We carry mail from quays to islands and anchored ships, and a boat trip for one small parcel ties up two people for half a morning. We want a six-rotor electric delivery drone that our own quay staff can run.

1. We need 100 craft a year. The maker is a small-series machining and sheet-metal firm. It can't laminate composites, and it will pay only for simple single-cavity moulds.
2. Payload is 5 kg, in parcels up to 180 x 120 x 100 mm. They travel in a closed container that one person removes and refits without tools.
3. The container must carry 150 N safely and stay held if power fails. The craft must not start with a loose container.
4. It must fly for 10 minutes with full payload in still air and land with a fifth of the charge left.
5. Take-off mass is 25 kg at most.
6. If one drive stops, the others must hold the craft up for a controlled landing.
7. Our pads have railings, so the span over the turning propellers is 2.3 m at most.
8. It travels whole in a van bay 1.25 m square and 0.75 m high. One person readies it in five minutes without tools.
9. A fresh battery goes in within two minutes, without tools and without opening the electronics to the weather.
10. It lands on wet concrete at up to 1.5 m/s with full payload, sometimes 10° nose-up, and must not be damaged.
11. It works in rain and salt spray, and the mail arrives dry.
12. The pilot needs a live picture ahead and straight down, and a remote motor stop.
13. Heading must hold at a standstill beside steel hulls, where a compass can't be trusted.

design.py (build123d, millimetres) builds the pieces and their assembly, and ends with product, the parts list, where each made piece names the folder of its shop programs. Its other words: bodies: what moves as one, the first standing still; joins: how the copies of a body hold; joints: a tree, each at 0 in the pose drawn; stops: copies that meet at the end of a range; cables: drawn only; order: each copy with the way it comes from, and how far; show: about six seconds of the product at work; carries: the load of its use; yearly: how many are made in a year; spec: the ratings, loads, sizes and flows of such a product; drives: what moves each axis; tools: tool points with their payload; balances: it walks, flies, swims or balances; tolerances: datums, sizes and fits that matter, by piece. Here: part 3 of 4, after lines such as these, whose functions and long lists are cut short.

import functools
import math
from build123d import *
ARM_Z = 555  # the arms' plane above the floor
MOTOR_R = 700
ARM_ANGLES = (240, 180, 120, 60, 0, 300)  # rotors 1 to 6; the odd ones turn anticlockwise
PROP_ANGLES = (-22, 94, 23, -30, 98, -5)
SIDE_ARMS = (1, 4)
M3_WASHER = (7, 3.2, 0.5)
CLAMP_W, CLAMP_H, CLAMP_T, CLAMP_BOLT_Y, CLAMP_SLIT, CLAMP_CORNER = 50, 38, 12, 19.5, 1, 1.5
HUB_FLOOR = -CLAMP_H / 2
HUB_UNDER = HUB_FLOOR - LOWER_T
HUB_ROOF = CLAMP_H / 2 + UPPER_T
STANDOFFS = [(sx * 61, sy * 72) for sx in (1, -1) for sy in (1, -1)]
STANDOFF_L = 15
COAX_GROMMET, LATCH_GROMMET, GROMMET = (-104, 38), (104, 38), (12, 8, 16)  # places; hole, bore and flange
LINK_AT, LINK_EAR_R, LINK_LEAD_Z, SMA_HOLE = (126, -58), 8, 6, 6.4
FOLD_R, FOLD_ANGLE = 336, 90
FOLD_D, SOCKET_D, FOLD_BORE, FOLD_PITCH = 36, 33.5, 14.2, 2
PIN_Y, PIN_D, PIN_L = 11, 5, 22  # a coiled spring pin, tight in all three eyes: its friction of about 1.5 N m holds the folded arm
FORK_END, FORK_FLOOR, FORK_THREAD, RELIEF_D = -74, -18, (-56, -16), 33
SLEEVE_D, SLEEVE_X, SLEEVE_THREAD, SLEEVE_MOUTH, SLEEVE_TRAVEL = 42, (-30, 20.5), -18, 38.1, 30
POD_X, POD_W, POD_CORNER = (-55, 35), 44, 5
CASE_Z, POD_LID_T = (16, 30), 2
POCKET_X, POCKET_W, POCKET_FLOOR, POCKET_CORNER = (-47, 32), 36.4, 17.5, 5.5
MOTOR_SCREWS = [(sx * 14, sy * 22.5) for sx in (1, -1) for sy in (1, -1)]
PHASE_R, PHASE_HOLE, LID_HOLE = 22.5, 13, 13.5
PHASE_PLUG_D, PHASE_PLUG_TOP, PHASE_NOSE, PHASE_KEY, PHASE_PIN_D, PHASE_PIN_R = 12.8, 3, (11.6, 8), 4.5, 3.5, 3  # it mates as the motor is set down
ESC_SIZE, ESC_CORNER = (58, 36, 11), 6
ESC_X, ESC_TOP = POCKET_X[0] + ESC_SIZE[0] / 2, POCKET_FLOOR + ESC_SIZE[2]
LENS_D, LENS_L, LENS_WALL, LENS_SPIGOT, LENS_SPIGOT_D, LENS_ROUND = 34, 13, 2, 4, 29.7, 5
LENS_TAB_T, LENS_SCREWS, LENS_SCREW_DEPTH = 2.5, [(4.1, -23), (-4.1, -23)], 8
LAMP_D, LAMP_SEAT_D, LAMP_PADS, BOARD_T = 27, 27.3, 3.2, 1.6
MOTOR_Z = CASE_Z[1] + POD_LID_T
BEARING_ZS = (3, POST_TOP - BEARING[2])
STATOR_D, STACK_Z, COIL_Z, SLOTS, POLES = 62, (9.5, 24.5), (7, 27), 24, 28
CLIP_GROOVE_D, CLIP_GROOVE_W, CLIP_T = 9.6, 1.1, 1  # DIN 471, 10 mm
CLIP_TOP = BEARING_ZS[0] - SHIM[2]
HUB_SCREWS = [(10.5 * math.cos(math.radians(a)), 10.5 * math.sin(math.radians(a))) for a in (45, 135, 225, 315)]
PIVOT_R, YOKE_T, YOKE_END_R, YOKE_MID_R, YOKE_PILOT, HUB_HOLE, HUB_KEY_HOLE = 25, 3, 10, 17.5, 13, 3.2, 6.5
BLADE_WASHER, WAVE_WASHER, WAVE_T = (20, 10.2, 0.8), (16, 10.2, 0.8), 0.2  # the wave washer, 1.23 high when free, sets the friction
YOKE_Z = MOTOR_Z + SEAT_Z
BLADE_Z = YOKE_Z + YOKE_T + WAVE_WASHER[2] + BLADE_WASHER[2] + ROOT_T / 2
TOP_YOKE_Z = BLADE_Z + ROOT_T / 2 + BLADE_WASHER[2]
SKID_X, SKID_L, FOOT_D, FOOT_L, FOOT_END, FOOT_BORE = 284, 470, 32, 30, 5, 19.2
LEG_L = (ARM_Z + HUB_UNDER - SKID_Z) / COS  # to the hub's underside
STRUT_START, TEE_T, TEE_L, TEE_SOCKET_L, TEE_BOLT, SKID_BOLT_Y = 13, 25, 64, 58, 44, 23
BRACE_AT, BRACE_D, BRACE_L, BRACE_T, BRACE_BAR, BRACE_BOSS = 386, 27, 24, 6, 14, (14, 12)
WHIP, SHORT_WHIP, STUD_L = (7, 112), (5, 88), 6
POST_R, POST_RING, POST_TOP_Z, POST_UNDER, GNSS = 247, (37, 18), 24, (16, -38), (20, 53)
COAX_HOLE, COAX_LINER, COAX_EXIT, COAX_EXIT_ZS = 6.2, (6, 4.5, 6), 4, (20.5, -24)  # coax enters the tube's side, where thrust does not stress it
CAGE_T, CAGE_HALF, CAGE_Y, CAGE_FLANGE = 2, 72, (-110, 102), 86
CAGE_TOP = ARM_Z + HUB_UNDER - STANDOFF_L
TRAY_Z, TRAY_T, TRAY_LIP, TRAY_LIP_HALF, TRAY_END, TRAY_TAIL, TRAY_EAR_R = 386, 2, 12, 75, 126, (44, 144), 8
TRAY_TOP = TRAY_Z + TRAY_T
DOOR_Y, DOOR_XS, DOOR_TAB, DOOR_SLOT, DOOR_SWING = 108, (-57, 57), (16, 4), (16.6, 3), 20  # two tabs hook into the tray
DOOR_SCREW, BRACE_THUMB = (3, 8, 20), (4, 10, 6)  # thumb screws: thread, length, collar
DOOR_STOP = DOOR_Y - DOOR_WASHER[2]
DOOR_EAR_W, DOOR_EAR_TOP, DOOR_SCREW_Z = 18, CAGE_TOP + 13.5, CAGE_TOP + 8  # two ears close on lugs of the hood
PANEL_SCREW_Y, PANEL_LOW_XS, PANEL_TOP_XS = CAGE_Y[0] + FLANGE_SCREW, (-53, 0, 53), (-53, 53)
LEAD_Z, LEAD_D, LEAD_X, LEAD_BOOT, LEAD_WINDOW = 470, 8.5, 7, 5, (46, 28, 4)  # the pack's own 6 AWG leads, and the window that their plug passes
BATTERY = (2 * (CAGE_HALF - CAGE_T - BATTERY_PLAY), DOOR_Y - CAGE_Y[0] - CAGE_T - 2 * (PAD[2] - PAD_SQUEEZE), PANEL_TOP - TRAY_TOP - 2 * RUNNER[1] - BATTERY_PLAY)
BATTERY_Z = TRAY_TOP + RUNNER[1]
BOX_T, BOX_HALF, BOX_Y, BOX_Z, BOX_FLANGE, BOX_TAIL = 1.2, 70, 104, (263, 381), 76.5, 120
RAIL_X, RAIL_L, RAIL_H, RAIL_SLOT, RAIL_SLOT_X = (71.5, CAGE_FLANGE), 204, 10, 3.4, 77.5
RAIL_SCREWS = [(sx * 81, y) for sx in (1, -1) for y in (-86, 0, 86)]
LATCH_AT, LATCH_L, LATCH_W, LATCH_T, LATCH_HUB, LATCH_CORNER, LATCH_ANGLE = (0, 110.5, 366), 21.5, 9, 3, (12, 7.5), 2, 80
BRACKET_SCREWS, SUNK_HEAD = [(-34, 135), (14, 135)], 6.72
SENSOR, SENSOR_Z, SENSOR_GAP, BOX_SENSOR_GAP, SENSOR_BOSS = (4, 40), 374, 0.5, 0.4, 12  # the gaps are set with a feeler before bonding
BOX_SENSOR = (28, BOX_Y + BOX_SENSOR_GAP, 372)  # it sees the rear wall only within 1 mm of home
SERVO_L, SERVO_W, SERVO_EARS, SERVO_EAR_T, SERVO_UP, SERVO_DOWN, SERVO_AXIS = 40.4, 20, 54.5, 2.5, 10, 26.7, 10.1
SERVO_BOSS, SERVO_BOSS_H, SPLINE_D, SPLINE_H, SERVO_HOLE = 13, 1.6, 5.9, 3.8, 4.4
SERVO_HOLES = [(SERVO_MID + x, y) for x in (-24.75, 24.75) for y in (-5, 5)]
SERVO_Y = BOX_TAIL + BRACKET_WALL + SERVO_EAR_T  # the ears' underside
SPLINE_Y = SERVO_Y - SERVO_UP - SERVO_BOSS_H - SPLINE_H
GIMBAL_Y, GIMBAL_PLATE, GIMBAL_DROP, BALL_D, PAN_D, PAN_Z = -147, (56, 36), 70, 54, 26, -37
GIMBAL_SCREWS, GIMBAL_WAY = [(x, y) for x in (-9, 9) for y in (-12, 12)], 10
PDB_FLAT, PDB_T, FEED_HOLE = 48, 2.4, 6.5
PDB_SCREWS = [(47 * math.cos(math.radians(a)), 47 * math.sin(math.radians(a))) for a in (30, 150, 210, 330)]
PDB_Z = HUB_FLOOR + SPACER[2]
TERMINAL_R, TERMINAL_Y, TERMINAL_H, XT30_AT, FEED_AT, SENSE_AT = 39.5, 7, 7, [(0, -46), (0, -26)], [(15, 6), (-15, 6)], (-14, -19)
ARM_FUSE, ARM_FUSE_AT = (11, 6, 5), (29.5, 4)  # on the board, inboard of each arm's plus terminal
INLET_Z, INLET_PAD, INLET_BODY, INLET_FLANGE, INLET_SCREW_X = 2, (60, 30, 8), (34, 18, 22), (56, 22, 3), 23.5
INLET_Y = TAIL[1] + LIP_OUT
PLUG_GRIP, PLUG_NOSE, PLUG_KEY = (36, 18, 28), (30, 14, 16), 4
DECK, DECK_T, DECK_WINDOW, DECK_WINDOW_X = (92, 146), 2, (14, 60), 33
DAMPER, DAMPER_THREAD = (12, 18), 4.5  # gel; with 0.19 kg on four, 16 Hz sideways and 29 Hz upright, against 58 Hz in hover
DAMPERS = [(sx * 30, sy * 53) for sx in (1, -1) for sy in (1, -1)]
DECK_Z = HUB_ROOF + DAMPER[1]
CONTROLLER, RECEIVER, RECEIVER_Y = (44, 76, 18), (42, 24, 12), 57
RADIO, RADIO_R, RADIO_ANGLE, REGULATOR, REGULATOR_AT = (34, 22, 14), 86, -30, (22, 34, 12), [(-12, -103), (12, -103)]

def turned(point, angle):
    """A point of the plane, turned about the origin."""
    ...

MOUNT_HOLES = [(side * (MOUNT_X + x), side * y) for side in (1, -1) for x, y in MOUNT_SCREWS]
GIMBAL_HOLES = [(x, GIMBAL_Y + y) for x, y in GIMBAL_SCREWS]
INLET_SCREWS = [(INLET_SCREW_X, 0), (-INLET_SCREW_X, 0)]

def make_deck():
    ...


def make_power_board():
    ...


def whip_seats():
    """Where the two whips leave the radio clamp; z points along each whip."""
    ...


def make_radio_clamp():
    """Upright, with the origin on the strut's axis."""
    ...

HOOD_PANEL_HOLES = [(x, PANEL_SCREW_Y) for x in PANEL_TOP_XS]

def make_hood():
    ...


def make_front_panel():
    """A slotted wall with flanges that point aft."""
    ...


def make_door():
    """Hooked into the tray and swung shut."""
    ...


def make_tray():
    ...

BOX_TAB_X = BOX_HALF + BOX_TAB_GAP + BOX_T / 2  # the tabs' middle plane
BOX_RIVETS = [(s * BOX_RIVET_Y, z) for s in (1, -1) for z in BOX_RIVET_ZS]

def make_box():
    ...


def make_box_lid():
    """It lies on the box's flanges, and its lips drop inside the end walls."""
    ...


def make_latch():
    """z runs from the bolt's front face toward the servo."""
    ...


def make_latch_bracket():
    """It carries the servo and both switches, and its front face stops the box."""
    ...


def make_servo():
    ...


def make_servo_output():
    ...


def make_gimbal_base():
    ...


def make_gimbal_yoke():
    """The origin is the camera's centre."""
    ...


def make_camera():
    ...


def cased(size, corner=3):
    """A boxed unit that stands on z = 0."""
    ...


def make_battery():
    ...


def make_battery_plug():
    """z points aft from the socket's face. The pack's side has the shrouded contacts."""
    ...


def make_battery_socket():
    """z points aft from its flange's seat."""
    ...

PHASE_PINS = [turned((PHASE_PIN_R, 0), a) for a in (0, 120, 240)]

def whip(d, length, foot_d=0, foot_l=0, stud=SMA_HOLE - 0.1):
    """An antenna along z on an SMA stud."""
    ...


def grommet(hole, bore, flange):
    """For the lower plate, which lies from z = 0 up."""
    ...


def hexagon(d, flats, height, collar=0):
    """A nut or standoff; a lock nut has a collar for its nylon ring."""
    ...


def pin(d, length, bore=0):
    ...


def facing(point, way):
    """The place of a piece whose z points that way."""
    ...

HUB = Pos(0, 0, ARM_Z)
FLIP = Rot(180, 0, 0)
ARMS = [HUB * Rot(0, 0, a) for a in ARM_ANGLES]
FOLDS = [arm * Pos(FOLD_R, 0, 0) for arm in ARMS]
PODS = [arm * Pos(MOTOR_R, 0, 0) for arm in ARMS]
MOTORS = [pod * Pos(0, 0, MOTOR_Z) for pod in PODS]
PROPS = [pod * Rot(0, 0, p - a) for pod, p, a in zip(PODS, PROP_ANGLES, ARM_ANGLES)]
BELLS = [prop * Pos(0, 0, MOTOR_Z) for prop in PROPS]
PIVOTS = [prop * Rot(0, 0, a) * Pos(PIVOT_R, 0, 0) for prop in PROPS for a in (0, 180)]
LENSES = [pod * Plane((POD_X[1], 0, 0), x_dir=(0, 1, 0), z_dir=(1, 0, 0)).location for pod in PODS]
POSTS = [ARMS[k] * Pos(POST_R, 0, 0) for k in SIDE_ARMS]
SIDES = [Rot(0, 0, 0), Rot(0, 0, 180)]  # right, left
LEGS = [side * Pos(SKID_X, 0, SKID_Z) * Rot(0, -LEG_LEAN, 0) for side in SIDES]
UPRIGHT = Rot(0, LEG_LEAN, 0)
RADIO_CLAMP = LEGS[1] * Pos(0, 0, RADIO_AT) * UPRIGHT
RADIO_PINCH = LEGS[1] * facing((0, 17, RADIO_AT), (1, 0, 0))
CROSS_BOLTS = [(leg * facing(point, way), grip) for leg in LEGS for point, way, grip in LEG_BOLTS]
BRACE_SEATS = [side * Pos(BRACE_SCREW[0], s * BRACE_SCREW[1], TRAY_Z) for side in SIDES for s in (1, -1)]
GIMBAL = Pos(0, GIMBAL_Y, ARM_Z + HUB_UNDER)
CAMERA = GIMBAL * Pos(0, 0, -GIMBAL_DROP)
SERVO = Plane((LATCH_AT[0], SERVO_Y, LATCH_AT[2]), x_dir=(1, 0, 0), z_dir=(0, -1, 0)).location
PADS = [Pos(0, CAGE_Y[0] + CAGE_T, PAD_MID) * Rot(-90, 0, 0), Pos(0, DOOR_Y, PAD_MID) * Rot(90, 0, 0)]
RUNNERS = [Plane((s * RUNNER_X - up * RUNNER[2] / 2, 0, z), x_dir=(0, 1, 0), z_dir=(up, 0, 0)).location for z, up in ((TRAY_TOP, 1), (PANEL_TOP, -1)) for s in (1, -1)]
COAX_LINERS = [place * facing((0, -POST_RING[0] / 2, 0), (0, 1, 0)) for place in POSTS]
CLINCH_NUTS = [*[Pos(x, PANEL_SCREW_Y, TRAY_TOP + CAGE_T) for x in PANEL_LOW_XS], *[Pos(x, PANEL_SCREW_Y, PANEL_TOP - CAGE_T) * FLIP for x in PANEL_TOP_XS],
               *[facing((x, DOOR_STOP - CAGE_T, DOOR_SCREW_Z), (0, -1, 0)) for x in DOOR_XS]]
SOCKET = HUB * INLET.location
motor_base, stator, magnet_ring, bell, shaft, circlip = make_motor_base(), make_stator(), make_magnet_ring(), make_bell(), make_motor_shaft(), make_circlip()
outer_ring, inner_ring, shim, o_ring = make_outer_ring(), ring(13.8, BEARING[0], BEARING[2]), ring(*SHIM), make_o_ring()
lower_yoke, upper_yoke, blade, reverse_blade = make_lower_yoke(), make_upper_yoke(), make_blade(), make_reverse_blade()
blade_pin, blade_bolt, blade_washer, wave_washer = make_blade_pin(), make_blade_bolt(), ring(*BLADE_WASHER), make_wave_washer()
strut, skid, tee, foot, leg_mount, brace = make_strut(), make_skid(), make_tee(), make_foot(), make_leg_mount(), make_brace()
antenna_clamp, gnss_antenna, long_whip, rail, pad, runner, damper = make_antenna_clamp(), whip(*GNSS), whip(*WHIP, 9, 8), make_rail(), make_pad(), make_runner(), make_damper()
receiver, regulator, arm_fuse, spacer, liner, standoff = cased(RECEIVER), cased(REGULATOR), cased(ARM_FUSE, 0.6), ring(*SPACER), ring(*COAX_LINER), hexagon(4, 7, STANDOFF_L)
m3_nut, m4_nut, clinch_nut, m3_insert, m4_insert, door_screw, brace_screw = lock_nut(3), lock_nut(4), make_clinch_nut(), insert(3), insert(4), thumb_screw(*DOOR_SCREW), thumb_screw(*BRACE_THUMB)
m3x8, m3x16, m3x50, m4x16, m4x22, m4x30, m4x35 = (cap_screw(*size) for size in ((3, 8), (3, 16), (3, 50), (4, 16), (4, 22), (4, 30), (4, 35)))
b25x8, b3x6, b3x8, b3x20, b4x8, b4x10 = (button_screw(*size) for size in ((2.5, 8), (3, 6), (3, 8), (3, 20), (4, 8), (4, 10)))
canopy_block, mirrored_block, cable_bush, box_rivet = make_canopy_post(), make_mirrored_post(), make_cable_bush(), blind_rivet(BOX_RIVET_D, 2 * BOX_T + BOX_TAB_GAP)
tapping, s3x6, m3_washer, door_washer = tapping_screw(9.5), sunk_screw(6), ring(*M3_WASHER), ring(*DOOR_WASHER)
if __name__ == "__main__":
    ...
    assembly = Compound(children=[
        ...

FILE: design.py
        *[place * Pos(x, y, LENS_TAB_T) * b25x8 for place in LENSES for x, y in LENS_SCREWS],  # Lens screw
        *[place * Pos(x, y, CASE_Z[0]) * FLIP * m4x22 for place in PODS for x, y in MOTOR_SCREWS],  # Motor screw
        *[place * motor_base for place in MOTORS],  # Motor base
        *[place * stator for place in MOTORS],  # Stator
        *[place * Pos(0, 0, z) * outer_ring for place in MOTORS for z in BEARING_ZS],  # Bearing outer ring
        *[place * Pos(0, 0, z) * inner_ring for place in MOTORS for z in BEARING_ZS],  # Bearing inner ring
        *[place * magnet_ring for place in BELLS],  # Magnet ring
        *[place * bell for place in BELLS],  # Bell
        *[place * shaft for place in BELLS],  # Motor shaft
        *[place * Pos(0, 0, CLIP_TOP) * shim for place in BELLS],  # Shim
        *[place * Pos(0, 0, CLIP_TOP - CLIP_T) * circlip for place in BELLS],  # Circlip
        *[place * Pos(0, 0, YOKE_Z) * lower_yoke for place in PROPS],  # Lower yoke
        *[place * Pos(0, 0, TOP_YOKE_Z) * upper_yoke for place in PROPS],  # Upper yoke
        *[place * Pos(x, y, YOKE_Z + YOKE_T) * m3x8 for place in PROPS for x, y in HUB_SCREWS],  # Hub screw
        *[place * Pos(0, 0, YOKE_Z) * blade_pin for place in PIVOTS],  # Blade pin
        *[place * Pos(0, 0, TOP_YOKE_Z + YOKE_T) * blade_bolt for place in PIVOTS],  # Blade bolt
        *[place * Pos(0, 0, YOKE_Z + YOKE_T) * wave_washer for place in PIVOTS],  # Wave washer
        *[place * Pos(0, 0, z) * blade_washer for place in PIVOTS for z in (YOKE_Z + YOKE_T + WAVE_WASHER[2], TOP_YOKE_Z - BLADE_WASHER[2])],  # Blade washer
        *[place * Pos(0, 0, BLADE_Z) * blade for k, place in enumerate(PIVOTS) if k % 4 < 2],  # Blade
        *[place * Pos(0, 0, BLADE_Z) * reverse_blade for k, place in enumerate(PIVOTS) if k % 4 > 1],  # Reverse blade
        *[place * antenna_clamp for place in POSTS],  # Antenna clamp
        *[place * liner for place in COAX_LINERS],  # Coax liner
        *[place * Pos(0, 0, POST_TOP_Z) * gnss_antenna for place in POSTS],  # Satellite antenna
        *[POSTS[1] * Pos(0, 0, POST_UNDER[1]) * FLIP * long_whip, RADIO_CLAMP * whip_seats()[0].location * long_whip],  # Whip antenna
        RADIO_CLAMP * whip_seats()[1].location * whip(*SHORT_WHIP, 8, 8),  # Short whip-1
        RADIO_CLAMP * make_radio_clamp(),  # Radio clamp-1
        *[*[place * Pos(0, 23, 5) * m3x16 for place in POSTS], RADIO_PINCH * Pos(0, 0, 5) * m3x16],  # Antenna screw
        *[*[place * Pos(0, 23, -5) * FLIP * m3_nut for place in POSTS], RADIO_PINCH * Pos(0, 0, -5) * FLIP * m3_nut],  # Antenna nut
        HUB * Pos(*LINK_AT, HUB_UNDER) * FLIP * whip(8, 155, 20, 32, 6),  # Link antenna-1
        HUB * Pos(*LINK_AT, HUB_FLOOR) * hexagon(6, 10, 3),  # Link nut-1
        *[leg * Pos(0, 0, LEG_L) * leg_mount for leg in LEGS],  # Leg mount
        *[HUB * Pos(x, y, HUB_FLOOR) * b4x10 for x, y in MOUNT_HOLES],  # Mount screw
        *[leg * Pos(0, 0, STRUT_START) * Rot(0, -90, 0) * strut for leg in LEGS],  # Strut
        *[leg * tee for leg in LEGS],  # Tee
        *[leg * Plane((0, -SKID_L / 2, 0), x_dir=(0, 1, 0), z_dir=(1, 0, 0)).location * skid for leg in LEGS],  # Skid
        *[leg * facing((0, s * SKID_L / 2, 0), (0, s, 0)) * foot for leg in LEGS for s in (1, -1)],  # Foot
        *[leg * Pos(0, 0, BRACE_AT) * UPRIGHT * brace for leg in LEGS],  # Leg brace
        *[place * Pos(0, 0, grip / 2) * m4x35 for place, grip in CROSS_BOLTS],  # Leg bolt
        *[place * Pos(0, 0, -grip / 2) * FLIP * m4_nut for place, grip in CROSS_BOLTS],  # Leg nut
        *[seat * Pos(0, 0, TRAY_T) * brace_screw for seat in BRACE_SEATS],  # Brace screw
        *[Pos(x, y, CAGE_TOP) * standoff for x, y in STANDOFFS],  # Standoff
        *[place * b4x8 for x, y in STANDOFFS for place in (HUB * Pos(x, y, HUB_FLOOR), Pos(x, y, CAGE_TOP - CAGE_T) * FLIP)],  # Standoff screw
        make_hood(),  # Hood-1
        make_front_panel(),  # Front panel-1
        make_door(),  # Door-1
        make_tray(),  # Tray-1
        *[place * clinch_nut for place in CLINCH_NUTS],  # Clinch nut
        *[*[Pos(x, PANEL_SCREW_Y, TRAY_Z) * FLIP * b3x6 for x in PANEL_LOW_XS], *[Pos(x, y, CAGE_TOP) * b3x6 for x, y in HOOD_PANEL_HOLES]],  # Panel screw
        *[facing((x, DOOR_Y + CAGE_T, DOOR_SCREW_Z), (0, 1, 0)) * door_screw for x in DOOR_XS],  # Door screw
        *[facing((x, DOOR_STOP, DOOR_SCREW_Z), (0, 1, 0)) * door_washer for x in DOOR_XS],  # Door washer
        *[place * pad for place in PADS],  # Battery pad
        *[place * runner for place in RUNNERS],  # Runner
        Pos(0, 0, BATTERY_Z) * make_battery(),  # Battery-1
        SOCKET * Pos(0, 0, INLET_FLANGE[2]) * make_battery_plug(),  # Battery plug-1
        SOCKET * make_battery_socket(),  # Battery socket-1
        *[SOCKET * Pos(x, y, INLET_FLANGE[2]) * b3x8 for x, y in INLET_SCREWS],  # Socket screw
        *[side * Pos(0, 0, TRAY_Z) * rail for side in SIDES],  # Rail
        *[Pos(x, y, TRAY_TOP + CAGE_T) * b3x20 for x, y in RAIL_SCREWS],  # Rail screw
        *[Pos(x, y, TRAY_Z - RAIL_H) * FLIP * m3_washer for x, y in RAIL_SCREWS],  # Rail washer
        *[Pos(x, y, TRAY_Z - RAIL_H - M3_WASHER[2]) * FLIP * m3_nut for x, y in RAIL_SCREWS],  # Rail nut
        make_box(),  # Parcel box-1
        *[facing((s * (BOX_TAB_X + BOX_T / 2), y, z), (s, 0, 0)) * box_rivet for s in (1, -1) for y, z in BOX_RIVETS],  # Box rivet
        make_box_lid(),  # Box lid-1
        make_latch_bracket(),  # Latch bracket-1
        *[Pos(x, y, TRAY_TOP) * s3x6 for x, y in BRACKET_SCREWS],  # Bracket screw
        SERVO * make_servo(),  # Servo-1
        SERVO * make_servo_output(),  # Servo output-1
        *[SERVO * Pos(x, y, 0) * FLIP * tapping for x, y in SERVO_HOLES],  # Servo screw
        Plane(LATCH_AT, x_dir=(-1, 0, 0), z_dir=(0, 1, 0)).location * make_latch(),  # Latch-1
        facing(LATCH_AT, (0, -1, 0)) * b3x8,  # Latch screw-1
        facing((LATCH_AT[0] - LATCH_W / 2 - SENSOR_GAP, LATCH_AT[1] + LATCH_T / 2, SENSOR_Z), (-1, 0, 0)) * pin(*SENSOR),  # Latch switch-1
        facing(BOX_SENSOR, (0, 1, 0)) * pin(*SENSOR),  # Box switch-1
        GIMBAL * make_gimbal_base(),  # Gimbal base-1
        CAMERA * make_gimbal_yoke(),  # Gimbal yoke-1
        CAMERA * make_camera(),  # Camera-1
        *[HUB * Pos(x, y, HUB_FLOOR) * b3x6 for x, y in GIMBAL_HOLES],  # Gimbal screw
        HUB * Pos(0, 0, PDB_Z) * make_power_board(),  # Power board-1
        *[arm * Pos(*ARM_FUSE_AT, PDB_Z + PDB_T) * arm_fuse for arm in ARMS],  # Arm fuse
        *[HUB * Pos(x, y, HUB_FLOOR) * spacer for x, y in PDB_SCREWS],  # Board spacer
        *[HUB * Pos(x, y, PDB_Z + PDB_T) * m3x16 for x, y in PDB_SCREWS],  # Board screw
        *[HUB * Pos(x, y, HUB_UNDER) * FLIP * m3_nut for x, y in PDB_SCREWS],  # Board nut
        *[HUB * Pos(x, y, HUB_FLOOR) * regulator for x, y in REGULATOR_AT],  # Regulator
        HUB * Rot(0, 0, RADIO_ANGLE) * Pos(RADIO_R, 0, HUB_FLOOR) * cased(RADIO),  # Data radio-1
        HUB * Pos(*LATCH_GROMMET, HUB_UNDER) * grommet(*GROMMET),  # Latch grommet-1
        HUB * Pos(*COAX_GROMMET, HUB_UNDER) * grommet(*GROMMET),  # Coax grommet-1
        *[HUB * Pos(x, y, HUB_ROOF) * damper for x, y in DAMPERS],  # Damper
        *[place * b3x6 for x, y in DAMPERS for place in (HUB * Pos(x, y, CLAMP_H / 2) * FLIP, HUB * Pos(x, y, DECK_Z + DECK_T))],  # Damper screw
        HUB * Pos(0, 0, DECK_Z) * make_deck(),  # Deck-1
        HUB * Pos(0, 0, DECK_Z + DECK_T) * cased(CONTROLLER),  # Flight controller-1
        HUB * Pos(0, -RECEIVER_Y, DECK_Z + DECK_T) * receiver,  # Satellite receiver-1
        HUB * Pos(0, RECEIVER_Y, DECK_Z + DECK_T) * receiver,  # Control receiver-1
    ])


# ---------------------------------------------------------------- The product
def spot(place, *point):
    return [round(v, 3) for v in (place * Pos(*point)).position]


def way(place, *direction):
    return [round(v, 5) for v in (place * Pos(*direction)).position - place.position]


def run(name, first, count):
    return [f"{name}-{first + i}" for i in range(count)]


def own(name, k, count=1):
    """The copies of a piece that belong to arm or leg k."""
    return run(name, k * count + 1, count)


def one(name, k):
    return f"{name}-{k + 1}"


def inner_tube_of(k):
    return one("Side tube", SIDE_ARMS.index(k)) if k in SIDE_ARMS else one("Inner tube", k - sum(s < k for s in SIDE_ARMS))


def blades_of(k):
    return own("Reverse blade" if k % 2 else "Blade", k // 2, 2)


def made(folder, material, finish, **more):
    return {"folder": folder, "material": material, "finish": finish, **more}


def unit(name, material, finish, grams, **more):
    return {"bought": name, "material": material, "finish": finish, "grams": grams, **more}


def standard(name, finish="stainless steel"):
    return {"bought": name, "finish": finish}


def thread(male, d, pitch, start, end):
    return {"male": male, "d": d, "pitch": pitch, "from": list(start), "to": list(end)}


def put(copies, towards=(0, 0, 1), travel=40, **more):
    return {"put": [copies] if isinstance(copies, str) else copies, "from": list(towards), "travel": travel, **more}


def group(name, first, *steps):
    return {"group": name, "steps": [{"put": [first]}, *steps]}


def lead(d, colour, corners, place=Location(), fold=None):
    """A cable round its corners; with fold, what lies beyond that arm's hinge moves with the outer arm."""
    points = [Vector(c) for c in corners]
    stations = [(points[0], (points[1] - points[0]).normalized())]
    for a, b, c in zip(points, points[1:], points[2:]):
        u, v = (b - a).normalized(), (c - b).normalized()
        back = 3.15 * d * math.tan(math.radians(u.get_angle(v)) / 2)
        stations += [(b - u * back, u), (b + v * back, v)] if back > 0.5 else [(b, (u + v).normalized())]
    stations.append((points[-1], (points[-1] - points[-2]).normalized()))
    stations = [s for s, after in zip(stations, stations[1:]) if (s[0] - after[0]).length > 0.6] + stations[-1:]
    return {"d": d, "finish": colour + " rubber", "through": [[f"outer arm {fold + 1}" if fold is not None and p.X > FOLD_R else "frame", spot(place, *p), way(place, *u)] for p, u in stations]}


def cores(d, colours, corners, pitch, place, fold=None):
    """The cores of a flat lead, side by side; both ends keep their height."""
    shifted = lambda k: [Vector(c) + Vector(*pitch[:2], pitch[2] * (0 < i < len(corners) - 1)) * (k - (len(colours) - 1) / 2) for i, c in enumerate(corners)]
    return [lead(d, colour, shifted(k), place, fold) for k, colour in enumerate(colours)]


def slack(y):
    """Waves in the outer tube; they give the 22 mm that a lead needs when the arm folds."""
    return [(FOLD_R + 55 + 32 * k, y, 9 * (-1) ** k) for k in range(9)]


PAIR = ("black", "red")
ALU, SHEET, BLACK, SIX = "aluminium 6061-T6", "aluminium 5052-H32", "black anodised", range(6)
LEG_ALU = "aluminium 7075-T6"
Z, DOWNWARD, AFT, AHEAD = (0, 0, 1), (0, 0, -1), (0, 1, 0), (0, -1, 0)
SERVO_NAME = "hobby servo standard 60 g, digital, 180 deg, 2 N m"
GIMBAL_NAME = "two-axis gimbal camera with direct-drive motors, 5 V 4 W"
MOTOR_NAME = "frameless brushless outrunner motor 6215, 170 KV, 44.4 V, 2400 W, 3 N m peak"
UNLOCKED = -360 * SLEEVE_TRAVEL / FOLD_PITCH
CANOPY_POSTS = [*run("Canopy post", 1, 2), *run("Mirrored post", 1, 2)]

BLADE_SWING = (138, 141)  # back and forth, until a blade meets its fellow
TUCKED = 75  # blades are swung back along the arm for folding

pieces = {
    "Lower plate": made("lower_plate", ALU, "light grey anodised"),
    "Upper plate": made("upper_plate", ALU, BLACK),
    "Body band": made("body_band", "PA12", "#e8813a paint"),
    "Canopy gasket": made("canopy_gasket", "foam", "white foam"),
    "Canopy": made("canopy", "ASA", "white plastic"),
    "Canopy post": made("canopy_post", "PA12", "white plastic"),
    "Mirrored post": made("mirrored_post", "PA12", "white plastic"),
    "Root clamp": made("root_clamp", ALU, BLACK),
    "Inner clamp": made("inner_clamp", ALU, BLACK),
    "Arm collar": made("arm_collar", "rubber EPDM", "black rubber"),
    "Inner tube": made("inner_tube", ALU, BLACK),
    "Side tube": made("side_tube", ALU, BLACK),
    "Outer tube": made("outer_tube", ALU, BLACK),
    "Fold fork": made("fold_fork", ALU, BLACK, threads=[thread(True, FOLD_D, FOLD_PITCH, (FORK_THREAD[0], 0, 0), (FORK_THREAD[1], 0, 0))]),
    "Fold tongue": made("fold_tongue", ALU, BLACK),
    "Lock sleeve": made("lock_sleeve", ALU, BLACK, threads=[thread(False, FOLD_D, FOLD_PITCH, (SLEEVE_X[0], 0, 0), (SLEEVE_THREAD, 0, 0))]),  # thread and taper are anodised too, and run in silicone grease
    "Pod": made("pod", ALU, BLACK),
    "Pod lid": made("pod_lid", ALU, BLACK),
    "Socket seal": made("socket_seal", "foam", "black foam"),
    "Lamp lens": made("lamp_lens", "PC", "#e6dde2 plastic"),
    "Lamp board": made("lamp_board", "FR4", "white"),
    "Motor base": made("motor_base", ALU, BLACK),
    "Bell": made("bell", ALU, BLACK),
    "Motor shaft": made("motor_shaft", "stainless steel 303", "stainless steel"),
    "Lower yoke": made("lower_yoke", ALU, BLACK),
    "Upper yoke": made("upper_yoke", ALU, BLACK),
    "Blade pin": made("blade_pin", "stainless steel 303", "stainless steel"),
    "Blade": made("blade", "PA6-GF30", "#5d656d plastic"),
    "Reverse blade": made("reverse_blade", "PA6-GF30", "#5d656d plastic"),
    "Antenna clamp": made("antenna_clamp", "PA12", "black plastic"),
    "Radio clamp": made("radio_clamp", "PA12", "black plastic"),
    "Leg mount": made("leg_mount", ALU, BLACK),
    "Strut": made("strut", LEG_ALU, BLACK),
    "Skid": made("skid", LEG_ALU, "grey anodised"),
    "Tee": made("tee", ALU, BLACK),
    "Foot": made("foot", "rubber EPDM", "black rubber"),
    "Leg brace": made("leg_brace", "PA12", "black plastic"),
    "Hood": made("hood", SHEET, "light grey anodised"),
    "Front panel": made("front_panel", SHEET, "light grey anodised"),
    "Door": made("door", SHEET, "light grey anodised"),
    "Tray": made("tray", SHEET, BLACK),
    "Battery pad": made("battery_pad", "foam", "black foam"),
    "Runner": made("runner", "ABS", "black plastic"),
    "Rail": made("rail", "acetal (POM)", "black plastic"),
    "Parcel box": made("parcel_box", SHEET, "white paint"),
    "Box lid": made("box_lid", SHEET, "white paint"),
    "Latch bracket": made("latch_bracket", "PA12", "black plastic"),
    "Latch": made("latch", ALU, "red anodised"),
    "Power board": made("power_board", "FR4", "green"),
    "Deck": made("deck", ALU, BLACK),
    "Stator": unit(MOTOR_NAME, "copper on silicon steel", "copper", 225),
    "Magnet ring": unit(MOTOR_NAME, "steel with neodymium magnets", "black paint", 90),
    "Bearing outer ring": {"bought": "BEARING 6900"},
    "Bearing inner ring": {"bought": "BEARING 6900"},
    "Circlip": unit("shaft circlip DIN 471 10 x 1, groove 9.6 x 1.1", "stainless spring steel", "stainless steel", 0.43, flexible=True),
    "Shim": unit("shim ring 10 x 16 x 0.2, steel, DIN 988", "steel strip, cold rolled", "steel", 0.192),
    "Sleeve ring": standard("ORING 35.5x1.5", "black rubber"),
    "Speed controller": unit("brushless speed controller 80 A, 12 cells, caseless potted board for integrated drives, with motor socket and 5 V lamp output", "potted board", "dark grey plastic", 55),
    "Phase plug": unit("round three-pole motor plug, 3.5 mm contacts, 60 A, keyed", "pa6", "yellow plastic", 5),
    "Battery": unit("lithium polymer battery pack in a hard case, 44.4 V 16 Ah 25 C, with fuse, protection, thermistor and 6 AWG leads", "lithium polymer", "black plastic", 4100),
    "Battery plug": unit("two-pole anti-spark battery plug, keyed, 250 A, 500 A peak", "pa6", "black plastic", 45),
    "Battery socket": unit("two-pole flange socket for the battery plug, keyed, 250 A, 500 A peak", "pa6", "black plastic", 40),
    "Regulator": unit("switching regulator module, 60 V in, 5 V 5 A out", "cased board", "blue plastic", 22),
    "Arm fuse": unit("surface-mount power fuse 60 A, 60 V DC, breaking capacity 2.5 kA", "ceramic", "white plastic", 1),
    "Flight controller": unit("flight controller 5 V 2.5 W with inertial sensors, compass, barometer and buzzer", "cased board", "orange plastic", 70),
    "Satellite receiver": unit("dual-antenna satellite receiver 5 V 1 W", "cased board", "grey plastic", 22),
    "Control receiver": unit("radio control receiver 5 V 0.5 W", "cased board", "black plastic", 16),
    "Data radio": unit("video and data radio transceiver, air unit, 5 V 5 W", "cased board", "dark grey plastic", 30),
    "Satellite antenna": unit("helical satellite antenna 20 x 53, SMA", "abs", "black plastic", 18),
    "Whip antenna": unit("whip antenna 112 mm, SMA", "tpu", "black rubber", 9),
    "Short whip": unit("whip antenna 88 mm, SMA", "tpu", "black rubber", 6),
    "Link antenna": unit("dipole antenna 155 mm with M6 stud", "tpu", "black rubber", 24, threads=[thread(True, 6, 0.75, (0, 0, 0), (0, 0, -STUD_L - 1))]),
    "Gimbal base": unit(GIMBAL_NAME, "aluminium and plastic", "black plastic", 65, threads=[thread(False, 3, 0.5, (x, y, 0), (x, y, -4)) for x, y in GIMBAL_SCREWS]),
    "Gimbal yoke": unit(GIMBAL_NAME, "aluminium and plastic", "black plastic", 35),
    "Camera": unit(GIMBAL_NAME, "aluminium and plastic", "black plastic", 60),
    "Servo": unit(SERVO_NAME, "pa6, glass-filled", "black plastic", 58.8),
    "Servo output": unit(SERVO_NAME, "brass", "brass", 1.2, threads=[thread(False, 3, 0.5, (0, 0, SERVO_Y - SPLINE_Y), (0, 0, SERVO_Y - SPLINE_Y - SPLINE_H - 1))]),
    **{name: unit("inductive proximity switch 4 mm, smooth barrel, 5 V, range 1.5 mm on any metal", "stainless steel", "stainless steel", 4) for name in ("Latch switch", "Box switch")},
    "Damper": unit("silicone gel mount 12 x 18 M3, two tapped holes, 1.6 N/mm, 0.45 N/mm in shear", "silicone gel on steel", "blue rubber", 3.5,
                   threads=[thread(False, 3, 0.5, (0, 0, 0), (0, 0, DAMPER_THREAD)), thread(False, 3, 0.5, (0, 0, DAMPER[1]), (0, 0, DAMPER[1] - DAMPER_THREAD))]),
    **{name: unit("rubber grommet for a 12 mm hole, 12 x 8, 3 mm panel", "rubber", "black rubber", 1.03, flexible=True) for name in ("Coax grommet", "Latch grommet")},
    "Standoff": unit("hexagon standoff M4 x 15, female-female, 7 across flats, stainless", "stainless steel", "blackened steel", 4, threads=[thread(False, 4, 0.7, (0, 0, z), (0, 0, STANDOFF_L / 2)) for z in (0, STANDOFF_L)]),
    "Board spacer": unit("round spacer M3 x 5, bore 3.2, outside 6, nylon", "pa6", "natural white nylon", 0.115),
    "Coax liner": unit("nylon sleeve, bore 4.5, outside 6, 6 long", "pa6", "black plastic", 0.085),
    "Cable bush": unit("flanged plain bush 12 x 14 x 12, flange 20, plastic", "pa6", "dark grey plastic", 0.94),
    "Fold pin": unit("coiled spring pin ISO 8750 5 x 22, stainless", "stainless spring steel", "stainless steel", 1.9),
    "Blade washer": unit("ptfe washer M10, 10.2 x 20 x 0.8", "ptfe", "white plastic", 0.41),
    "Wave washer": unit("wave spring washer 10 x 16 x 0.2, for 10 mm shaft, 30 N", "stainless spring steel", "stainless steel", 0.187, flexible=True),
    "Blade bolt": unit("flanged button head screw ISO 7380-2 M5 x 10, stainless", "stainless steel", "blackened stainless steel", 2.7, threads=[thread(True, 5, 0.8, (0, 0, 0), (0, 0, -10))]),
    "Rivet": unit("blind rivet 4 x 8, dome, aluminium, grip 3 to 5", "aluminium AlMg3.5", BLACK, 0.7, set=True),
    "Box rivet": unit("blind rivet 3.2 x 6, dome, aluminium, grip 1.5 to 3.5", "aluminium AlMg3.5", "white paint", 0.35, set=True),
    "Brace screw": unit("knurled thumb screw M4 x 10, with collar, head 16 x 9.5", "stainless steel 303", "blackened steel", 8.5, threads=[thread(True, 4, 0.7, (0, 0, 0), (0, 0, -BRACE_THUMB[1]))]),
    "Door screw": unit("knurled thumb screw M3 x 8, with tall collar", "stainless steel 303", "blackened steel", 7, threads=[thread(True, 3, 0.5, (0, 0, 0), (0, 0, -DOOR_SCREW[1]))]),
    "Door washer": unit("nylon retaining washer for M3, outside 7, 0.5 thick", "pa6", "natural white nylon", 0.018),
    **{name: standard(size) for name, size in (
        ("Canopy screw", "ISO4762 M3x50"), ("Clamp bolt", "ISO4762 M4x30"), ("Clamp screw", "ISO7380 M4x10"), ("Socket screw", "ISO7380 M3x8"), ("Lens screw", "ISO7380 M2.5x8"), ("Hub screw", "ISO4762 M3x8"),
        ("Link nut", "ISO4035 M6x0.75"), ("Mount screw", "ISO7380 M4x10"), ("Standoff screw", "ISO7380 M4x8"), ("Clinch nut", "CLINCH M3"), ("Rail screw", "ISO7380 M3x20"), ("Bracket screw", "ISO10642 M3x6"),
        ("Servo screw", "TAPPING 2.9x9.5"), ("Latch screw", "ISO7380 M3x8"), ("Gimbal screw", "ISO7380 M3x6"), ("Board screw", "ISO4762 M3x16"), ("Board nut", "ISO10511 M3"), ("Damper screw", "ISO7380 M3x6"))},
    **{name: standard(size, "blackened stainless steel") for name, size in (
        ("Pinch screw", "ISO4762 M4x16"), ("Lid screw", "ISO4762 M3x8"), ("Motor screw", "ISO4762 M4x22"), ("Lock screw", "ISO7380 M3x6"), ("Rail washer", "ISO7089 M3"), ("Rail nut", "ISO10511 M3"), ("Antenna screw", "ISO4762 M3x16"),
        ("Antenna nut", "ISO10511 M3"), ("Leg bolt", "ISO4762 M4x35"), ("Leg nut", "ISO10511 M4"), ("Panel screw", "ISO7380 M3x6"))},
    "Insert": standard("INSERT M3x5", "brass"),
    "Brace insert": standard("INSERT M4x8", "brass"),
}

bodies = {"frame": ["Lower plate-1"], "gimbal yoke": ["Gimbal yoke-1"], "camera": ["Camera-1"], "latch": ["Latch-1", "Latch screw-1", "Servo output-1"], "box": ["Parcel box-1", "Box lid-1", *run("Box rivet", 1, 8)]}
joints, stops, joins, cables, clamp_steps, arm_groups, arm_steps, prop_groups = [], [], [], [], [], [], [], []
WIRE_TOP = (POCKET_FLOOR + CASE_Z[1]) / 2 - 1
ESC_END = MOTOR_R + ESC_X + ESC_SIZE[0] / 2
BOARD_TOP, DECK_TOP = PDB_Z + PDB_T, DECK_Z + DECK_T
LUG_Z = BOARD_TOP + TERMINAL_H + 2.2

for k in SIX:
    n, arm, fold, out, inward = k + 1, ARMS[k], FOLDS[k], way(ARMS[k], 1, 0, 0), way(ARMS[k], -1, 0, 0)
    a = lambda name: one(name, k)
    bodies[f"sleeve {n}"] = [a("Lock sleeve")]
    bodies[f"outer arm {n}"] = [*map(a, ("Fold tongue", "Sleeve ring", "Outer tube", "Pod", "Speed controller", "Socket seal", "Phase plug", "Pod lid", "Lamp lens", "Lamp board", "Motor base", "Stator")),
                                *own("Rivet", k, 4)[2:], own("Cable bush", k, 2)[1], own("Lock screw", k, 2)[1], *own("Motor screw", k, 4),
                                *[c for name in ("Pinch screw", "Lid screw", "Lens screw", "Bearing outer ring") for c in own(name, k, 2)]]
    bodies[f"rotor {n}"] = [*map(a, ("Bell", "Magnet ring", "Motor shaft", "Shim", "Circlip", "Lower yoke", "Upper yoke")), *own("Hub screw", k, 4), *own("Blade washer", k, 4),
                            *[c for name in ("Bearing inner ring", "Blade pin", "Blade bolt", "Wave washer") for c in own(name, k, 2)]]
    across = lambda j: (ARM_ANGLES[j] - PROP_ANGLES[j] + 180) % 180 - 90  # the turn that sets a propeller square to its arm
    ahead = ARM_ANGLES.index((ARM_ANGLES[k] + 60) % 360)
    tuck = TUCKED * (1 if (PROP_ANGLES[k] + across(k) - ARM_ANGLES[k]) % 360 == 90 else -1)
    joints += [
        {"name": f"lock {n}", "type": "screw", "on": "frame", "moves": f"sleeve {n}", "at": spot(fold, 0, 0, 0), "axis": out, "pitch": FOLD_PITCH, "range": [UNLOCKED, 0], "holds_by": [a("Sleeve ring"), a("Lock sleeve")]},
        {"name": f"fold {n}", "type": "hinge", "on": "frame", "moves": f"outer arm {n}", "at": spot(fold, 0, PIN_Y, 0), "axis": list(Z), "range": [0, FOLD_ANGLE], "holds_by": [a("Fold pin"), a("Fold tongue")],
         "after": {f"lock {n}": UNLOCKED, f"rotor {n}": across(k), f"rotor {ahead + 1}": across(ahead), f"blade {n}a": tuck, f"blade {n}b": -tuck}},
        {"name": f"rotor {n}", "type": "hinge", "on": f"outer arm {n}", "moves": f"rotor {n}", "at": spot(MOTORS[k], 0, 0, STACK_Z[1]), "axis": list(Z)},
    ]
    stops += [{"joint": f"fold {n}", "at": at, "between": [a("Fold tongue"), a("Fold fork")]} for at in (0, FOLD_ANGLE)]
    stops += [{"joint": f"lock {n}", "at": at, "between": [a("Lock sleeve"), against]} for at, against in ((0, a("Fold tongue")), (UNLOCKED, own("Rivet", k, 4)[0]))]
    for j, letter in enumerate("ab"):
        bodies[f"blade {n}{letter}"] = [blades_of(k)[j]]
        joints.append({"name": f"blade {n}{letter}", "type": "hinge", "on": f"rotor {n}", "moves": f"blade {n}{letter}", "at": spot(PIVOTS[2 * k + j], 0, 0, BLADE_Z), "axis": list(Z), "range": [-BLADE_SWING[k % 2], BLADE_SWING[1 - k % 2]],
                       "holds_by": [own("Blade washer", k, 4)[2 * j], blades_of(k)[j]]})
    joins += [[a(name), inner_tube_of(k), "clamp"] for name in ("Inner clamp", "Root clamp")]
    joins += [[c, a("Lower yoke"), "press"] for c in own("Blade pin", k, 2)]
    joins += [[a("Phase plug"), a("Motor base"), "glue"]]  # soldered to the stator's leads at the bench, then potted in as the stator is bonded
    # The rubber collar is stretched on, the fittings are riveted as well as bonded, and the speed controller lies on thermal tape; lid and lens are bedded in sealant
    joins += [[a("Arm collar"), inner_tube_of(k), "press"], [a("Fold fork"), inner_tube_of(k), "glue"], [a("Fold pin"), a("Fold fork"), "press"], [a("Fold tongue"), a("Outer tube"), "glue"], [a("Pod"), a("Outer tube"), "clamp"],
              [a("Speed controller"), a("Pod"), "glue"], [a("Lamp board"), a("Lamp lens"), "glue"], [a("Stator"), a("Motor base"), "glue"], [a("Magnet ring"), a("Bell"), "glue"], [a("Motor shaft"), a("Bell"), "press"]]
    joins += [[c, a(fitting), "glue"] for c, fitting in zip(own("Cable bush", k, 2), ("Fold fork", "Fold tongue"))]
    joins += [[c, a("Motor base"), "press"] for c in own("Bearing outer ring", k, 2)]  # with retaining compound, for the motor's heat
    joins += [[c, a("Motor shaft"), "glue"] for c in own("Bearing inner ring", k, 2)]  # a weak retaining compound, which a puller breaks

    rings, rivets = list(zip(own("Bearing outer ring", k, 2), own("Bearing inner ring", k, 2))), own("Rivet", k, 4)
    post = []
    if k in SIDE_ARMS:
        j = SIDE_ARMS.index(k)
        joins += [[one("Antenna clamp", j), inner_tube_of(k), "clamp"], [one("Satellite antenna", j), one("Antenna clamp", j), "glue"]]  # its SMA jack is what is bonded
        post = [put(one("Antenna clamp", j), inward, 220), put(one("Coax liner", j), way(arm, 0, -1, 0)), put(one("Antenna screw", j)), put(one("Antenna nut", j), DOWNWARD), put(one("Satellite antenna", j)),
                *[put("Whip antenna-1", DOWNWARD)] * j]
    feet, locks = own("Clamp screw", k, 4), own("Lock screw", k, 2)
    clamp_steps += [put(a("Inner clamp")), put(feet[:2], DOWNWARD), put(a("Root clamp")), put(feet[2:], DOWNWARD)]
    arm_steps += [put(f"@arm {n}", out, 100), put(locks[0])]
    arm_groups += [
        # Each bell is spun with its ring and shaft, and trimmed with epoxy putty to grade G6.3; the putty is left out
        group(f"bell {n}", a("Bell"), put(a("Magnet ring"), DOWNWARD), put(a("Motor shaft"))),
        group(f"motor {n}", a("Motor base"), put(list(rings[0]), DOWNWARD), put(list(rings[1])), put([a("Stator"), a("Phase plug")]), put(f"@bell {n}"), put(a("Shim"), DOWNWARD), put(a("Circlip"), DOWNWARD)),
        group(f"lamp {n}", a("Lamp lens"), put(a("Lamp board"), inward)),
        group(f"drive {n}", a("Pod"), put(a("Speed controller")), put(a("Socket seal")), put(a("Pod lid")), put(own("Lid screw", k, 2)), put(f"@motor {n}"), put(own("Motor screw", k, 4), DOWNWARD),
              put(f"@lamp {n}", out), put(own("Lens screw", k, 2), out)),
        group(f"arm {n}", a("Fold fork"), put(a("Fold tongue"), out), put(a("Fold pin")), put(own("Cable bush", k, 2)[0], inward, 70), put(own("Cable bush", k, 2)[1], out, 70),
              put(a("Sleeve ring"), inward, 110), put(a("Lock sleeve"), inward, 100), put(inner_tube_of(k), inward, 70), put(a("Outer tube"), out, 60),
              put(rivets[::2]), put(rivets[1::2], DOWNWARD), *post, put(a("Arm collar"), inward, 100), put(f"@drive {n}", out, 80), put([locks[1], *own("Pinch screw", k, 2)], way(arm, 0, -1, 0))),
    ]
    washers = own("Blade washer", k, 4)
    # Blades are weighed and paired within 0.1 g, and each propeller is trimmed on a balancer by its pilot bore; the trim is left out
    prop_groups.append(group(f"propeller {n}", a("Lower yoke"), put(own("Blade pin", k, 2), DOWNWARD), put(own("Wave washer", k, 2)), put(washers[::2]), put(blades_of(k)), put(washers[1::2]),
                             put(a("Upper yoke")), put(own("Blade bolt", k, 2))))

    for s, colour in ((1, "red"), (-1, "black")):
        cables.append(lead(4.4, colour, [(TERMINAL_R + 4, TERMINAL_Y * s, LUG_Z), (55, TERMINAL_Y * s, LUG_Z), (90, 2.3 * s, -2), (FOLD_R - 25, 2.3 * s, -2), (FOLD_R + 25, 2.3 * s, -2),
                                         *slack(2.3 * s), (MOTOR_R - 15, 4 * s, -6), (ESC_END + 14, 4 * s, -6), (ESC_END + 14, 4 * s, WIRE_TOP), (ESC_END, 4 * s, WIRE_TOP)], arm, k))
    x, y = turned((36, 0), ARM_ANGLES[k])
    side = math.copysign(1, x)
    local = lambda *p: (*turned(p[:2], -ARM_ANGLES[k]), p[2])
    cables.append(lead(3, "grey", [local(side * CONTROLLER[0] / 2, y * 0.75, DECK_TOP + 11), local(side * DECK_WINDOW_X, y * 0.75, DECK_TOP + 11), local(side * DECK_WINDOW_X, y * 0.75, DECK_Z - 8), (42, 0, 3), (FOLD_R - 25, 0, 3), (FOLD_R + 25, 0, 3),
                                   *slack(6.2), (MOTOR_R - 15, 0, 3), (ESC_END + 10, 0, 3), (ESC_END + 10, 0, WIRE_TOP), (ESC_END, 0, WIRE_TOP)], arm, k))
    lamp = MOTOR_R + POD_X[1] - LENS_SPIGOT
    cables += cores(1.3, PAIR, [(ESC_END, 0, WIRE_TOP + 3.5), (lamp - 5, 0, WIRE_TOP + 3.5), (lamp - 5, 0, 0), (lamp, 0, 0)], (0, LAMP_PADS, 0), arm, k)
    for (x, y), colour in zip(PHASE_PINS, ("yellow", "blue", "orange")):
        cables.append(lead(4.4, colour, [(MOTOR_R - PHASE_R + x, y, MOTOR_Z + z) for z in (PHASE_PLUG_TOP, COIL_Z[0])], arm, k))

joints += [
    {"name": "camera pan", "type": "hinge", "on": "frame", "moves": "gimbal yoke", "at": spot(GIMBAL, 0, 0, PAN_Z), "axis": list(Z), "range": [-120, 120]},
    {"name": "camera tilt", "type": "hinge", "on": "gimbal yoke", "moves": "camera", "at": spot(CAMERA, 0, 0, 0), "axis": [1, 0, 0], "range": [-25, 90]},
    {"name": "latch", "type": "hinge", "on": "frame", "moves": "latch", "at": list(LATCH_AT), "axis": list(AFT), "range": [0, LATCH_ANGLE]},
    {"name": "box", "type": "slide", "on": "frame", "moves": "box", "at": [0, 0, BOX_Z[1]], "axis": list(AHEAD), "range": [0, RAIL_L + 8], "comes_out": True, "after": {"latch": LATCH_ANGLE}, "holds_by": ["Latch-1", "Parcel box-1"]},
]
stops.append({"joint": "box", "at": 0, "between": ["Parcel box-1", "Latch bracket-1"]})
joins += [
    *[[c, host, "press"] for c, host in zip([*run("Insert", 1, 8), *run("Brace insert", 1, 4)],  # melted in
                                            ["Canopy post-1", "Mirrored post-1", "Mirrored post-2", "Canopy post-2"] + ["Latch bracket-1"] * 2 + ["Body band-1"] * 2 + ["Leg brace-1"] * 2 + ["Leg brace-2"] * 2)],
    *[[c, host, "press"] for c, host in zip(run("Clinch nut", 1, 7), ["Front panel-1"] * 5 + ["Hood-1"] * 2)],
    *[[c, host, "glue"] for c, host in zip([*run("Runner", 1, 4), *run("Battery pad", 1, 2)], ["Tray-1"] * 2 + ["Hood-1"] * 2 + ["Front panel-1", "Door-1"])],
    *[[one("Coax liner", j), one("Antenna clamp", j), "glue"] for j in (0, 1)],
    *[[c, one("Skid", i // 2), "press"] for i, c in enumerate(run("Foot", 1, 4))],  # stretched on
    *[[c, "Lower plate-1", "glue"] for c in ("Regulator-1", "Regulator-2", "Data radio-1")],  # the regulators on foam tape; the radio on thermal tape, so that the plate cools it
    *[[c, "Canopy-1", "glue"] for c in CANOPY_POSTS],
    *[[c, "Power board-1", "glue"] for c in run("Arm fuse", 1, 6)],  # soldered
    *[[c, "Deck-1", "glue"] for c in ("Flight controller-1", "Satellite receiver-1", "Control receiver-1")],  # on foam tape
    ["Whip antenna-1", "Antenna clamp-2", "glue"], ["Whip antenna-2", "Radio clamp-1", "glue"], ["Short whip-1", "Radio clamp-1", "glue"],
    ["Battery plug-1", "Battery socket-1", "press"],  # sprung contacts, pulled by hand
    ["Canopy gasket-1", "Body band-1", "glue"],  # self-adhesive; the band's foot, its socket and every lead's way out are closed with sealant
    ["Radio clamp-1", "Strut-2", "clamp"], ["Latch switch-1", "Latch bracket-1", "glue"], ["Box switch-1", "Latch bracket-1", "glue"], ["Box lid-1", "Parcel box-1", "rests"],
]


def leg_steps(k):
    """A leg is built aside, pushed up into its mount and bolted."""
    leg, bolts, nuts = LEGS[k], own("Leg bolt", k, 5), own("Leg nut", k, 5)
    up, out, fore, aft = way(leg, 0, 0, 1), way(leg, 1, 0, 0), way(leg, 0, -1, 0), way(leg, 0, 1, 0)
    radio = [put("Radio clamp-1", up, 240), put("Antenna screw-3", out), put("Antenna nut-3", way(leg, -1, 0, 0), 12),
             *[put(c, way(RADIO_CLAMP * seat.location, 0, 0, 1), 12) for c, seat in zip(("Whip antenna-2", "Short whip-1"), whip_seats())]] * k
    return [group(f"brace {k + 1}", one("Leg brace", k), put(own("Brace insert", k, 2))),
            group(f"leg {k + 1}", one("Tee", k), put(one("Skid", k), fore, 290), put(one("Strut", k), up, 60), put(bolts[:3], out), put(nuts[:3], way(leg, -1, 0, 0)), put(own("Foot", k, 2)[0], aft), put(own("Foot", k, 2)[1], fore),
                  *radio, put(f"@brace {k + 1}", up, 180), put(bolts[3], fore), put(nuts[3], aft)),
            put(f"@leg {k + 1}", way(leg, 0, 0, -1), 60), put(bolts[4], fore), put(nuts[4], aft), put(own("Brace screw", k, 2), Z, 15)]


order = [
    {"put": ["Lower plate-1"]}, put(["Latch grommet-1", "Coax grommet-1"]),  # pinched together by hand and let spring open in their holes
    *clamp_steps,
    put(run("Standoff", 1, 4), DOWNWARD), put(run("Standoff screw", 1, 8)[::2]), put(run("Leg mount", 1, 2), DOWNWARD), put(run("Mount screw", 1, 8)),
    put(["Gimbal base-1", "Gimbal yoke-1", "Camera-1"], DOWNWARD), put(run("Gimbal screw", 1, 4)), put("Link antenna-1", DOWNWARD), put("Link nut-1"),
    put(run("Board spacer", 1, 4)), group("board", "Power board-1", put(run("Arm fuse", 1, 6))), put("@board"), put(run("Board screw", 1, 4)), put(run("Board nut", 1, 4), DOWNWARD), put([*run("Regulator", 1, 2), "Data radio-1"]),
    group("band", "Body band-1", put(run("Insert", 7, 2), AFT), put("Battery socket-1", AFT), put(run("Socket screw", 1, 2), AFT), put("Canopy gasket-1")), put("@band", Z, 60),
    *arm_groups, *arm_steps,
    group("roof", "Upper plate-1", put(run("Damper", 1, 4)), put(run("Damper screw", 1, 8)[::2], DOWNWARD)), put("@roof"), put(run("Clamp bolt", 1, 24)),
    put("Deck-1"), put(run("Damper screw", 1, 8)[1::2]), put(["Flight controller-1", "Satellite receiver-1", "Control receiver-1"]),
    group("canopy", "Canopy-1", put(CANOPY_POSTS, DOWNWARD), put(run("Insert", 1, 4), DOWNWARD)), put("@canopy", Z, 80), put(run("Canopy screw", 1, 4), DOWNWARD, 60),
    group("front", "Front panel-1", put(run("Clinch nut", 1, 3), Z, 10), put(run("Clinch nut", 4, 2), DOWNWARD, 10), put("Battery pad-1", AFT)),
    group("holder", "Hood-1", put(run("Clinch nut", 6, 2), AHEAD, 10), put(run("Runner", 3, 2), DOWNWARD, 140), put("@front", AHEAD), put(run("Panel screw", 4, 2))),
    put("@holder", DOWNWARD, 150), put(run("Standoff screw", 1, 8)[1::2], DOWNWARD, 20),
    group("latch unit", "Latch bracket-1", put(run("Insert", 5, 2)), put(["Servo-1", "Servo output-1"], AFT), put(run("Servo screw", 1, 4), AFT), put("Latch-1", AHEAD), put("Latch screw-1", AHEAD),
          put("Latch switch-1", (-1, 0, 0), 50), put("Box switch-1", AFT, 50)),
    group("tray", "Tray-1", put(run("Runner", 1, 2))),
    put("@tray", DOWNWARD), put(run("Panel screw", 1, 3), DOWNWARD), put(run("Rail", 1, 2), DOWNWARD), put(run("Rail screw", 1, 6), Z, 25), put(run("Rail washer", 1, 6), DOWNWARD), put(run("Rail nut", 1, 6), DOWNWARD),
    group("parcel", "Parcel box-1", put(run("Box rivet", 1, 4), (1, 0, 0)), put(run("Box rivet", 5, 4), (-1, 0, 0)), put("Box lid-1")), put("@parcel", AHEAD, 260), put("@latch unit", DOWNWARD), put(run("Bracket screw", 1, 2)),
    *leg_steps(0), *leg_steps(1),
    *prop_groups, *[put(f"@propeller {k + 1}") for k in SIX], put(run("Hub screw", 1, 24)),
    put("Battery-1", AFT, 260), group("door", "Door-1", put("Battery pad-2", AHEAD), put(run("Door screw", 1, 2), AFT, 15), put(run("Door washer", 1, 2), AHEAD, 15)),
    {"put": ["@door"], "turn": {"at": [0, DOOR_Y + CAGE_T, TRAY_TOP], "axis": [1, 0, 0], "angle": -DOOR_SWING}, "path": [[0, *turned((0, DOOR_TAB[1] + 2), -DOOR_SWING)], [0, 60, 0]]},
    put("Battery plug-1", AFT),
]

# Supply rails
#   44.4 V, 16 Ah battery, 400 A: 58 A in hover with the parcel, 324 A for seconds with all six drives at their peak; fuse in the pack; its 6 AWG leads end in the keyed anti-spark plug
#     (the main disconnect), and two more run from the socket to the power board
#   44.4 V to each speed controller (80 A), 54 A peak: a 60 A fuse on the power board, then two 12 AWG leads inside the arm, whose ring lugs pass the fold's bushes; plus is M4 and minus M5, so that they cannot be crossed
#   three phases from each speed controller to its stator, 54 A peak: the keyed plug in the motor's base
#   5 V, 5 A from regulator 1 (fused XT30 outlet): flight controller, which feeds both receivers, the radio and both switches, 2 A in all
#   5 V, 5 A from regulator 2 (fused XT30 outlet): latch servo, 2.5 A stalled, and the gimbal's two motors and encoders, 0.8 A
#   5 V, 0.2 A from each speed controller: its lamp board
# Signals
#   flight controller to each speed controller: throttle by pulse, and current and speed back by CAN, in one cable through the arm; the rotors have no encoder or brake
#   control receiver to flight controller: arming and the remote motor cut, which stops all six drives
#   latch switch (bolt up) and box switch (box home) to the flight controller, which arms only on both, with or without a parcel
#   the power board's voltage divider, the servo and the gimbal each have a lead to the flight controller; radio and receivers have four cores (supply, send and receive)
#   camera to radio: video, on a lead of its own; antennas are on coax
# The leads' lugs and small plugs, their ties, the braided sleeve round them at each fold, and the adhesive clips that hold them on hood and strut are left out
# The roll-top bag that comes with the parcel box is left out too
LIFTED = lambda x, y, z: (x, y, z - ARM_Z)
PORT, CONTROLLER_TOP, REGULATOR_TOP = DECK_TOP + 8, DECK_TOP + CONTROLLER[2], HUB_FLOOR + REGULATOR[2]


def to_controller(side, aside, y):
    """From under the tray up the hood's side, clear of door and battery, and through a grommet to the flight controller."""
    wall, behind, (x, at) = side * (CAGE_HALF + 3), TRAY_END + 4 + aside, (side * LATCH_GROMMET[0], LATCH_GROMMET[1] + aside)
    return [LIFTED(wall, behind, SENSOR_Z), LIFTED(wall, behind, TRAY_TOP + 10), LIFTED(wall, 90 + aside, TRAY_TOP + 40), LIFTED(wall, 60 + aside, CAGE_TOP - 40), (x, at, HUB_UNDER - 16), (x, at, 10),
            (side * 84, 48 + aside, 28), (side * 52, y, PORT), (side * CONTROLLER[0] / 2, y, PORT)]


def into_arm(side, k, z):
    """Coax from an antenna's jack round the clamp, through its liner and along the arm to the hub."""
    x, out = side * POST_R, -side * (POST_RING[0] / 2 + 8)
    return [(x, out, COAX_EXIT_ZS[k]), (x, out, z), (x, -side * 7, z), (x - side * 30, -side * 8, z), (side * 62, -side * 8, z + 5)]


PLUG_BACK, SERIAL = INLET_Y + INLET_FLANGE[2] + PLUG_GRIP[2], (*PAIR, "white", "green")
on_radio = lambda along, across, z=HUB_FLOOR + RADIO[2]: (*turned((RADIO_R + along, across), RADIO_ANGLE), z)
cables += [
    *[lead(LEAD_D, colour, [LIFTED(LEAD_X * s, BATTERY[1] / 2 + LEAD_BOOT, LEAD_Z), LIFTED(LEAD_X * s, PLUG_BACK + 30, LEAD_Z), (LEAD_X * s, PLUG_BACK + 30, INLET_Z), (LEAD_X * s, PLUG_BACK, INLET_Z)], HUB)
      for s, colour in ((1, "red"), (-1, "black"))],
    *[lead(LEAD_D, colour, [(LEAD_X * s, INLET_Y - INLET_BODY[2], INLET_Z), (LEAD_X * s, 115, INLET_Z), (5 * s, 85, 7), (5 * s, 52, 8), (x, y, 24), (x, y, BOARD_TOP)], HUB) for s, colour, (x, y) in zip((1, -1), ("red", "black"), FEED_AT)],
    *[c for (x, y), to, z in zip(XT30_AT, REGULATOR_AT, (9, 13)) for c in cores(2, PAIR, [(x, y, BOARD_TOP + 12), (x, y, z), (to[0] / 3, -62, z), (to[0] / 3, -78, z), (to[0], to[1] + 4, z), (to[0], to[1] + 4, REGULATOR_TOP)], (2.5, 0, 0), HUB)],
    *cores(1.8, PAIR, [(-12, -112, REGULATOR_TOP), (-12, -112, PORT + 8), (-12, -30, PORT + 20), (-12, -30, CONTROLLER_TOP)], (2, 0, 0), HUB),
    *cores(1.5, PAIR, [(10, -112, REGULATOR_TOP), (10, -112, 5), (2, GIMBAL_Y, 5), (2, GIMBAL_Y, HUB_UNDER)], (1.6, 0, 0), HUB),
    lead(2.5, "grey", [(-2, GIMBAL_Y, HUB_UNDER), (-2, GIMBAL_Y, 22), (-2, -100, PORT + 16), (-2, -30, PORT + 20), (-2, -30, CONTROLLER_TOP)], HUB),
    lead(2.5, "blue", [(0, GIMBAL_Y + 3, HUB_UNDER), (0, GIMBAL_Y + 3, 30), (50, -95, 30), on_radio(13, -7, 30), on_radio(13, -7)], HUB),
    lead(2, "grey", [(*SENSE_AT, BOARD_TOP + 6), (*SENSE_AT, 16), (-DECK_WINDOW_X, -12, 16), (-DECK_WINDOW_X, -12, PORT), (-CONTROLLER[0] / 2, -12, PORT)], HUB),
    *[c for s in (1, -1) for c in cores(1.3, SERIAL, [(10, s * RECEIVER_Y, DECK_TOP + RECEIVER[2]), (10, s * RECEIVER_Y, PORT + 18), (10, s * 30, PORT + 18), (10, s * 30, CONTROLLER_TOP)], (1.4, 0, 0), HUB)],
    *cores(1.3, SERIAL, [on_radio(14, 2), on_radio(14, 2, 29), (55, -15, PORT + 3), (CONTROLLER[0] / 2, -15, PORT + 3)], (0, 1.5, 0), HUB),
    lead(2, "black", [(*LINK_AT, HUB_UNDER + STUD_L + 1), (*LINK_AT, LINK_LEAD_Z), (LINK_AT[0] - 17, LINK_AT[1] + 9.8, LINK_LEAD_Z), on_radio(2, 8, LINK_LEAD_Z), on_radio(2, 8)], HUB),
    *[lead(2, "black", [(s * POST_R, -s * SMA_HOLE / 2, COAX_EXIT_ZS[0]), *into_arm(s, 0, 1.1), (s * 38, -s * 8, 10), (s * 38, -s * 8, PORT), (s * 38, -RECEIVER_Y + 9, PORT), (s * RECEIVER[0] / 2, -RECEIVER_Y + 9, PORT)], HUB) for s in (1, -1)],
    lead(2, "black", [(POST_R, 0, POST_UNDER[1] + STUD_L + 1), (POST_R, 0, COAX_EXIT_ZS[1]), *into_arm(1, 1, -1.1), (54, -14, 5), (54, -30, 6), on_radio(-10, 0, 6), on_radio(-10, 0)], HUB),
    *cores(1.3, (*PAIR, "orange"), [LIFTED(SERVO_AXIS, SERVO_Y + 22, LATCH_AT[2]), LIFTED(34, SERVO_Y + 22, LATCH_AT[2]), *to_controller(1, 1, 34)], (1.4, 0, -1.4), HUB),
    *cores(1.8, PAIR, [(18, -114, REGULATOR_TOP), (18, -114, PORT + 6), (18, -20, PORT + 20), (18, -20, CONTROLLER_TOP)], (2, 0, 0), HUB),
    lead(2, "black", [LIFTED(BOX_SENSOR[0], BOX_SENSOR[1] + SENSOR[1], BOX_SENSOR[2]), LIFTED(BOX_SENSOR[0], BOX_SENSOR[1] + SENSOR[1] + 12, BOX_SENSOR[2]), *to_controller(1, -1.5, 29)], HUB),
    lead(2, "black", [LIFTED(LATCH_AT[0] - LATCH_W / 2 - SENSOR_GAP - SENSOR[1], LATCH_AT[1] + LATCH_T / 2, SENSOR_Z), LIFTED(-58, LATCH_AT[1] + LATCH_T / 2, SENSOR_Z), *to_controller(-1, -2, 31)], HUB),
]
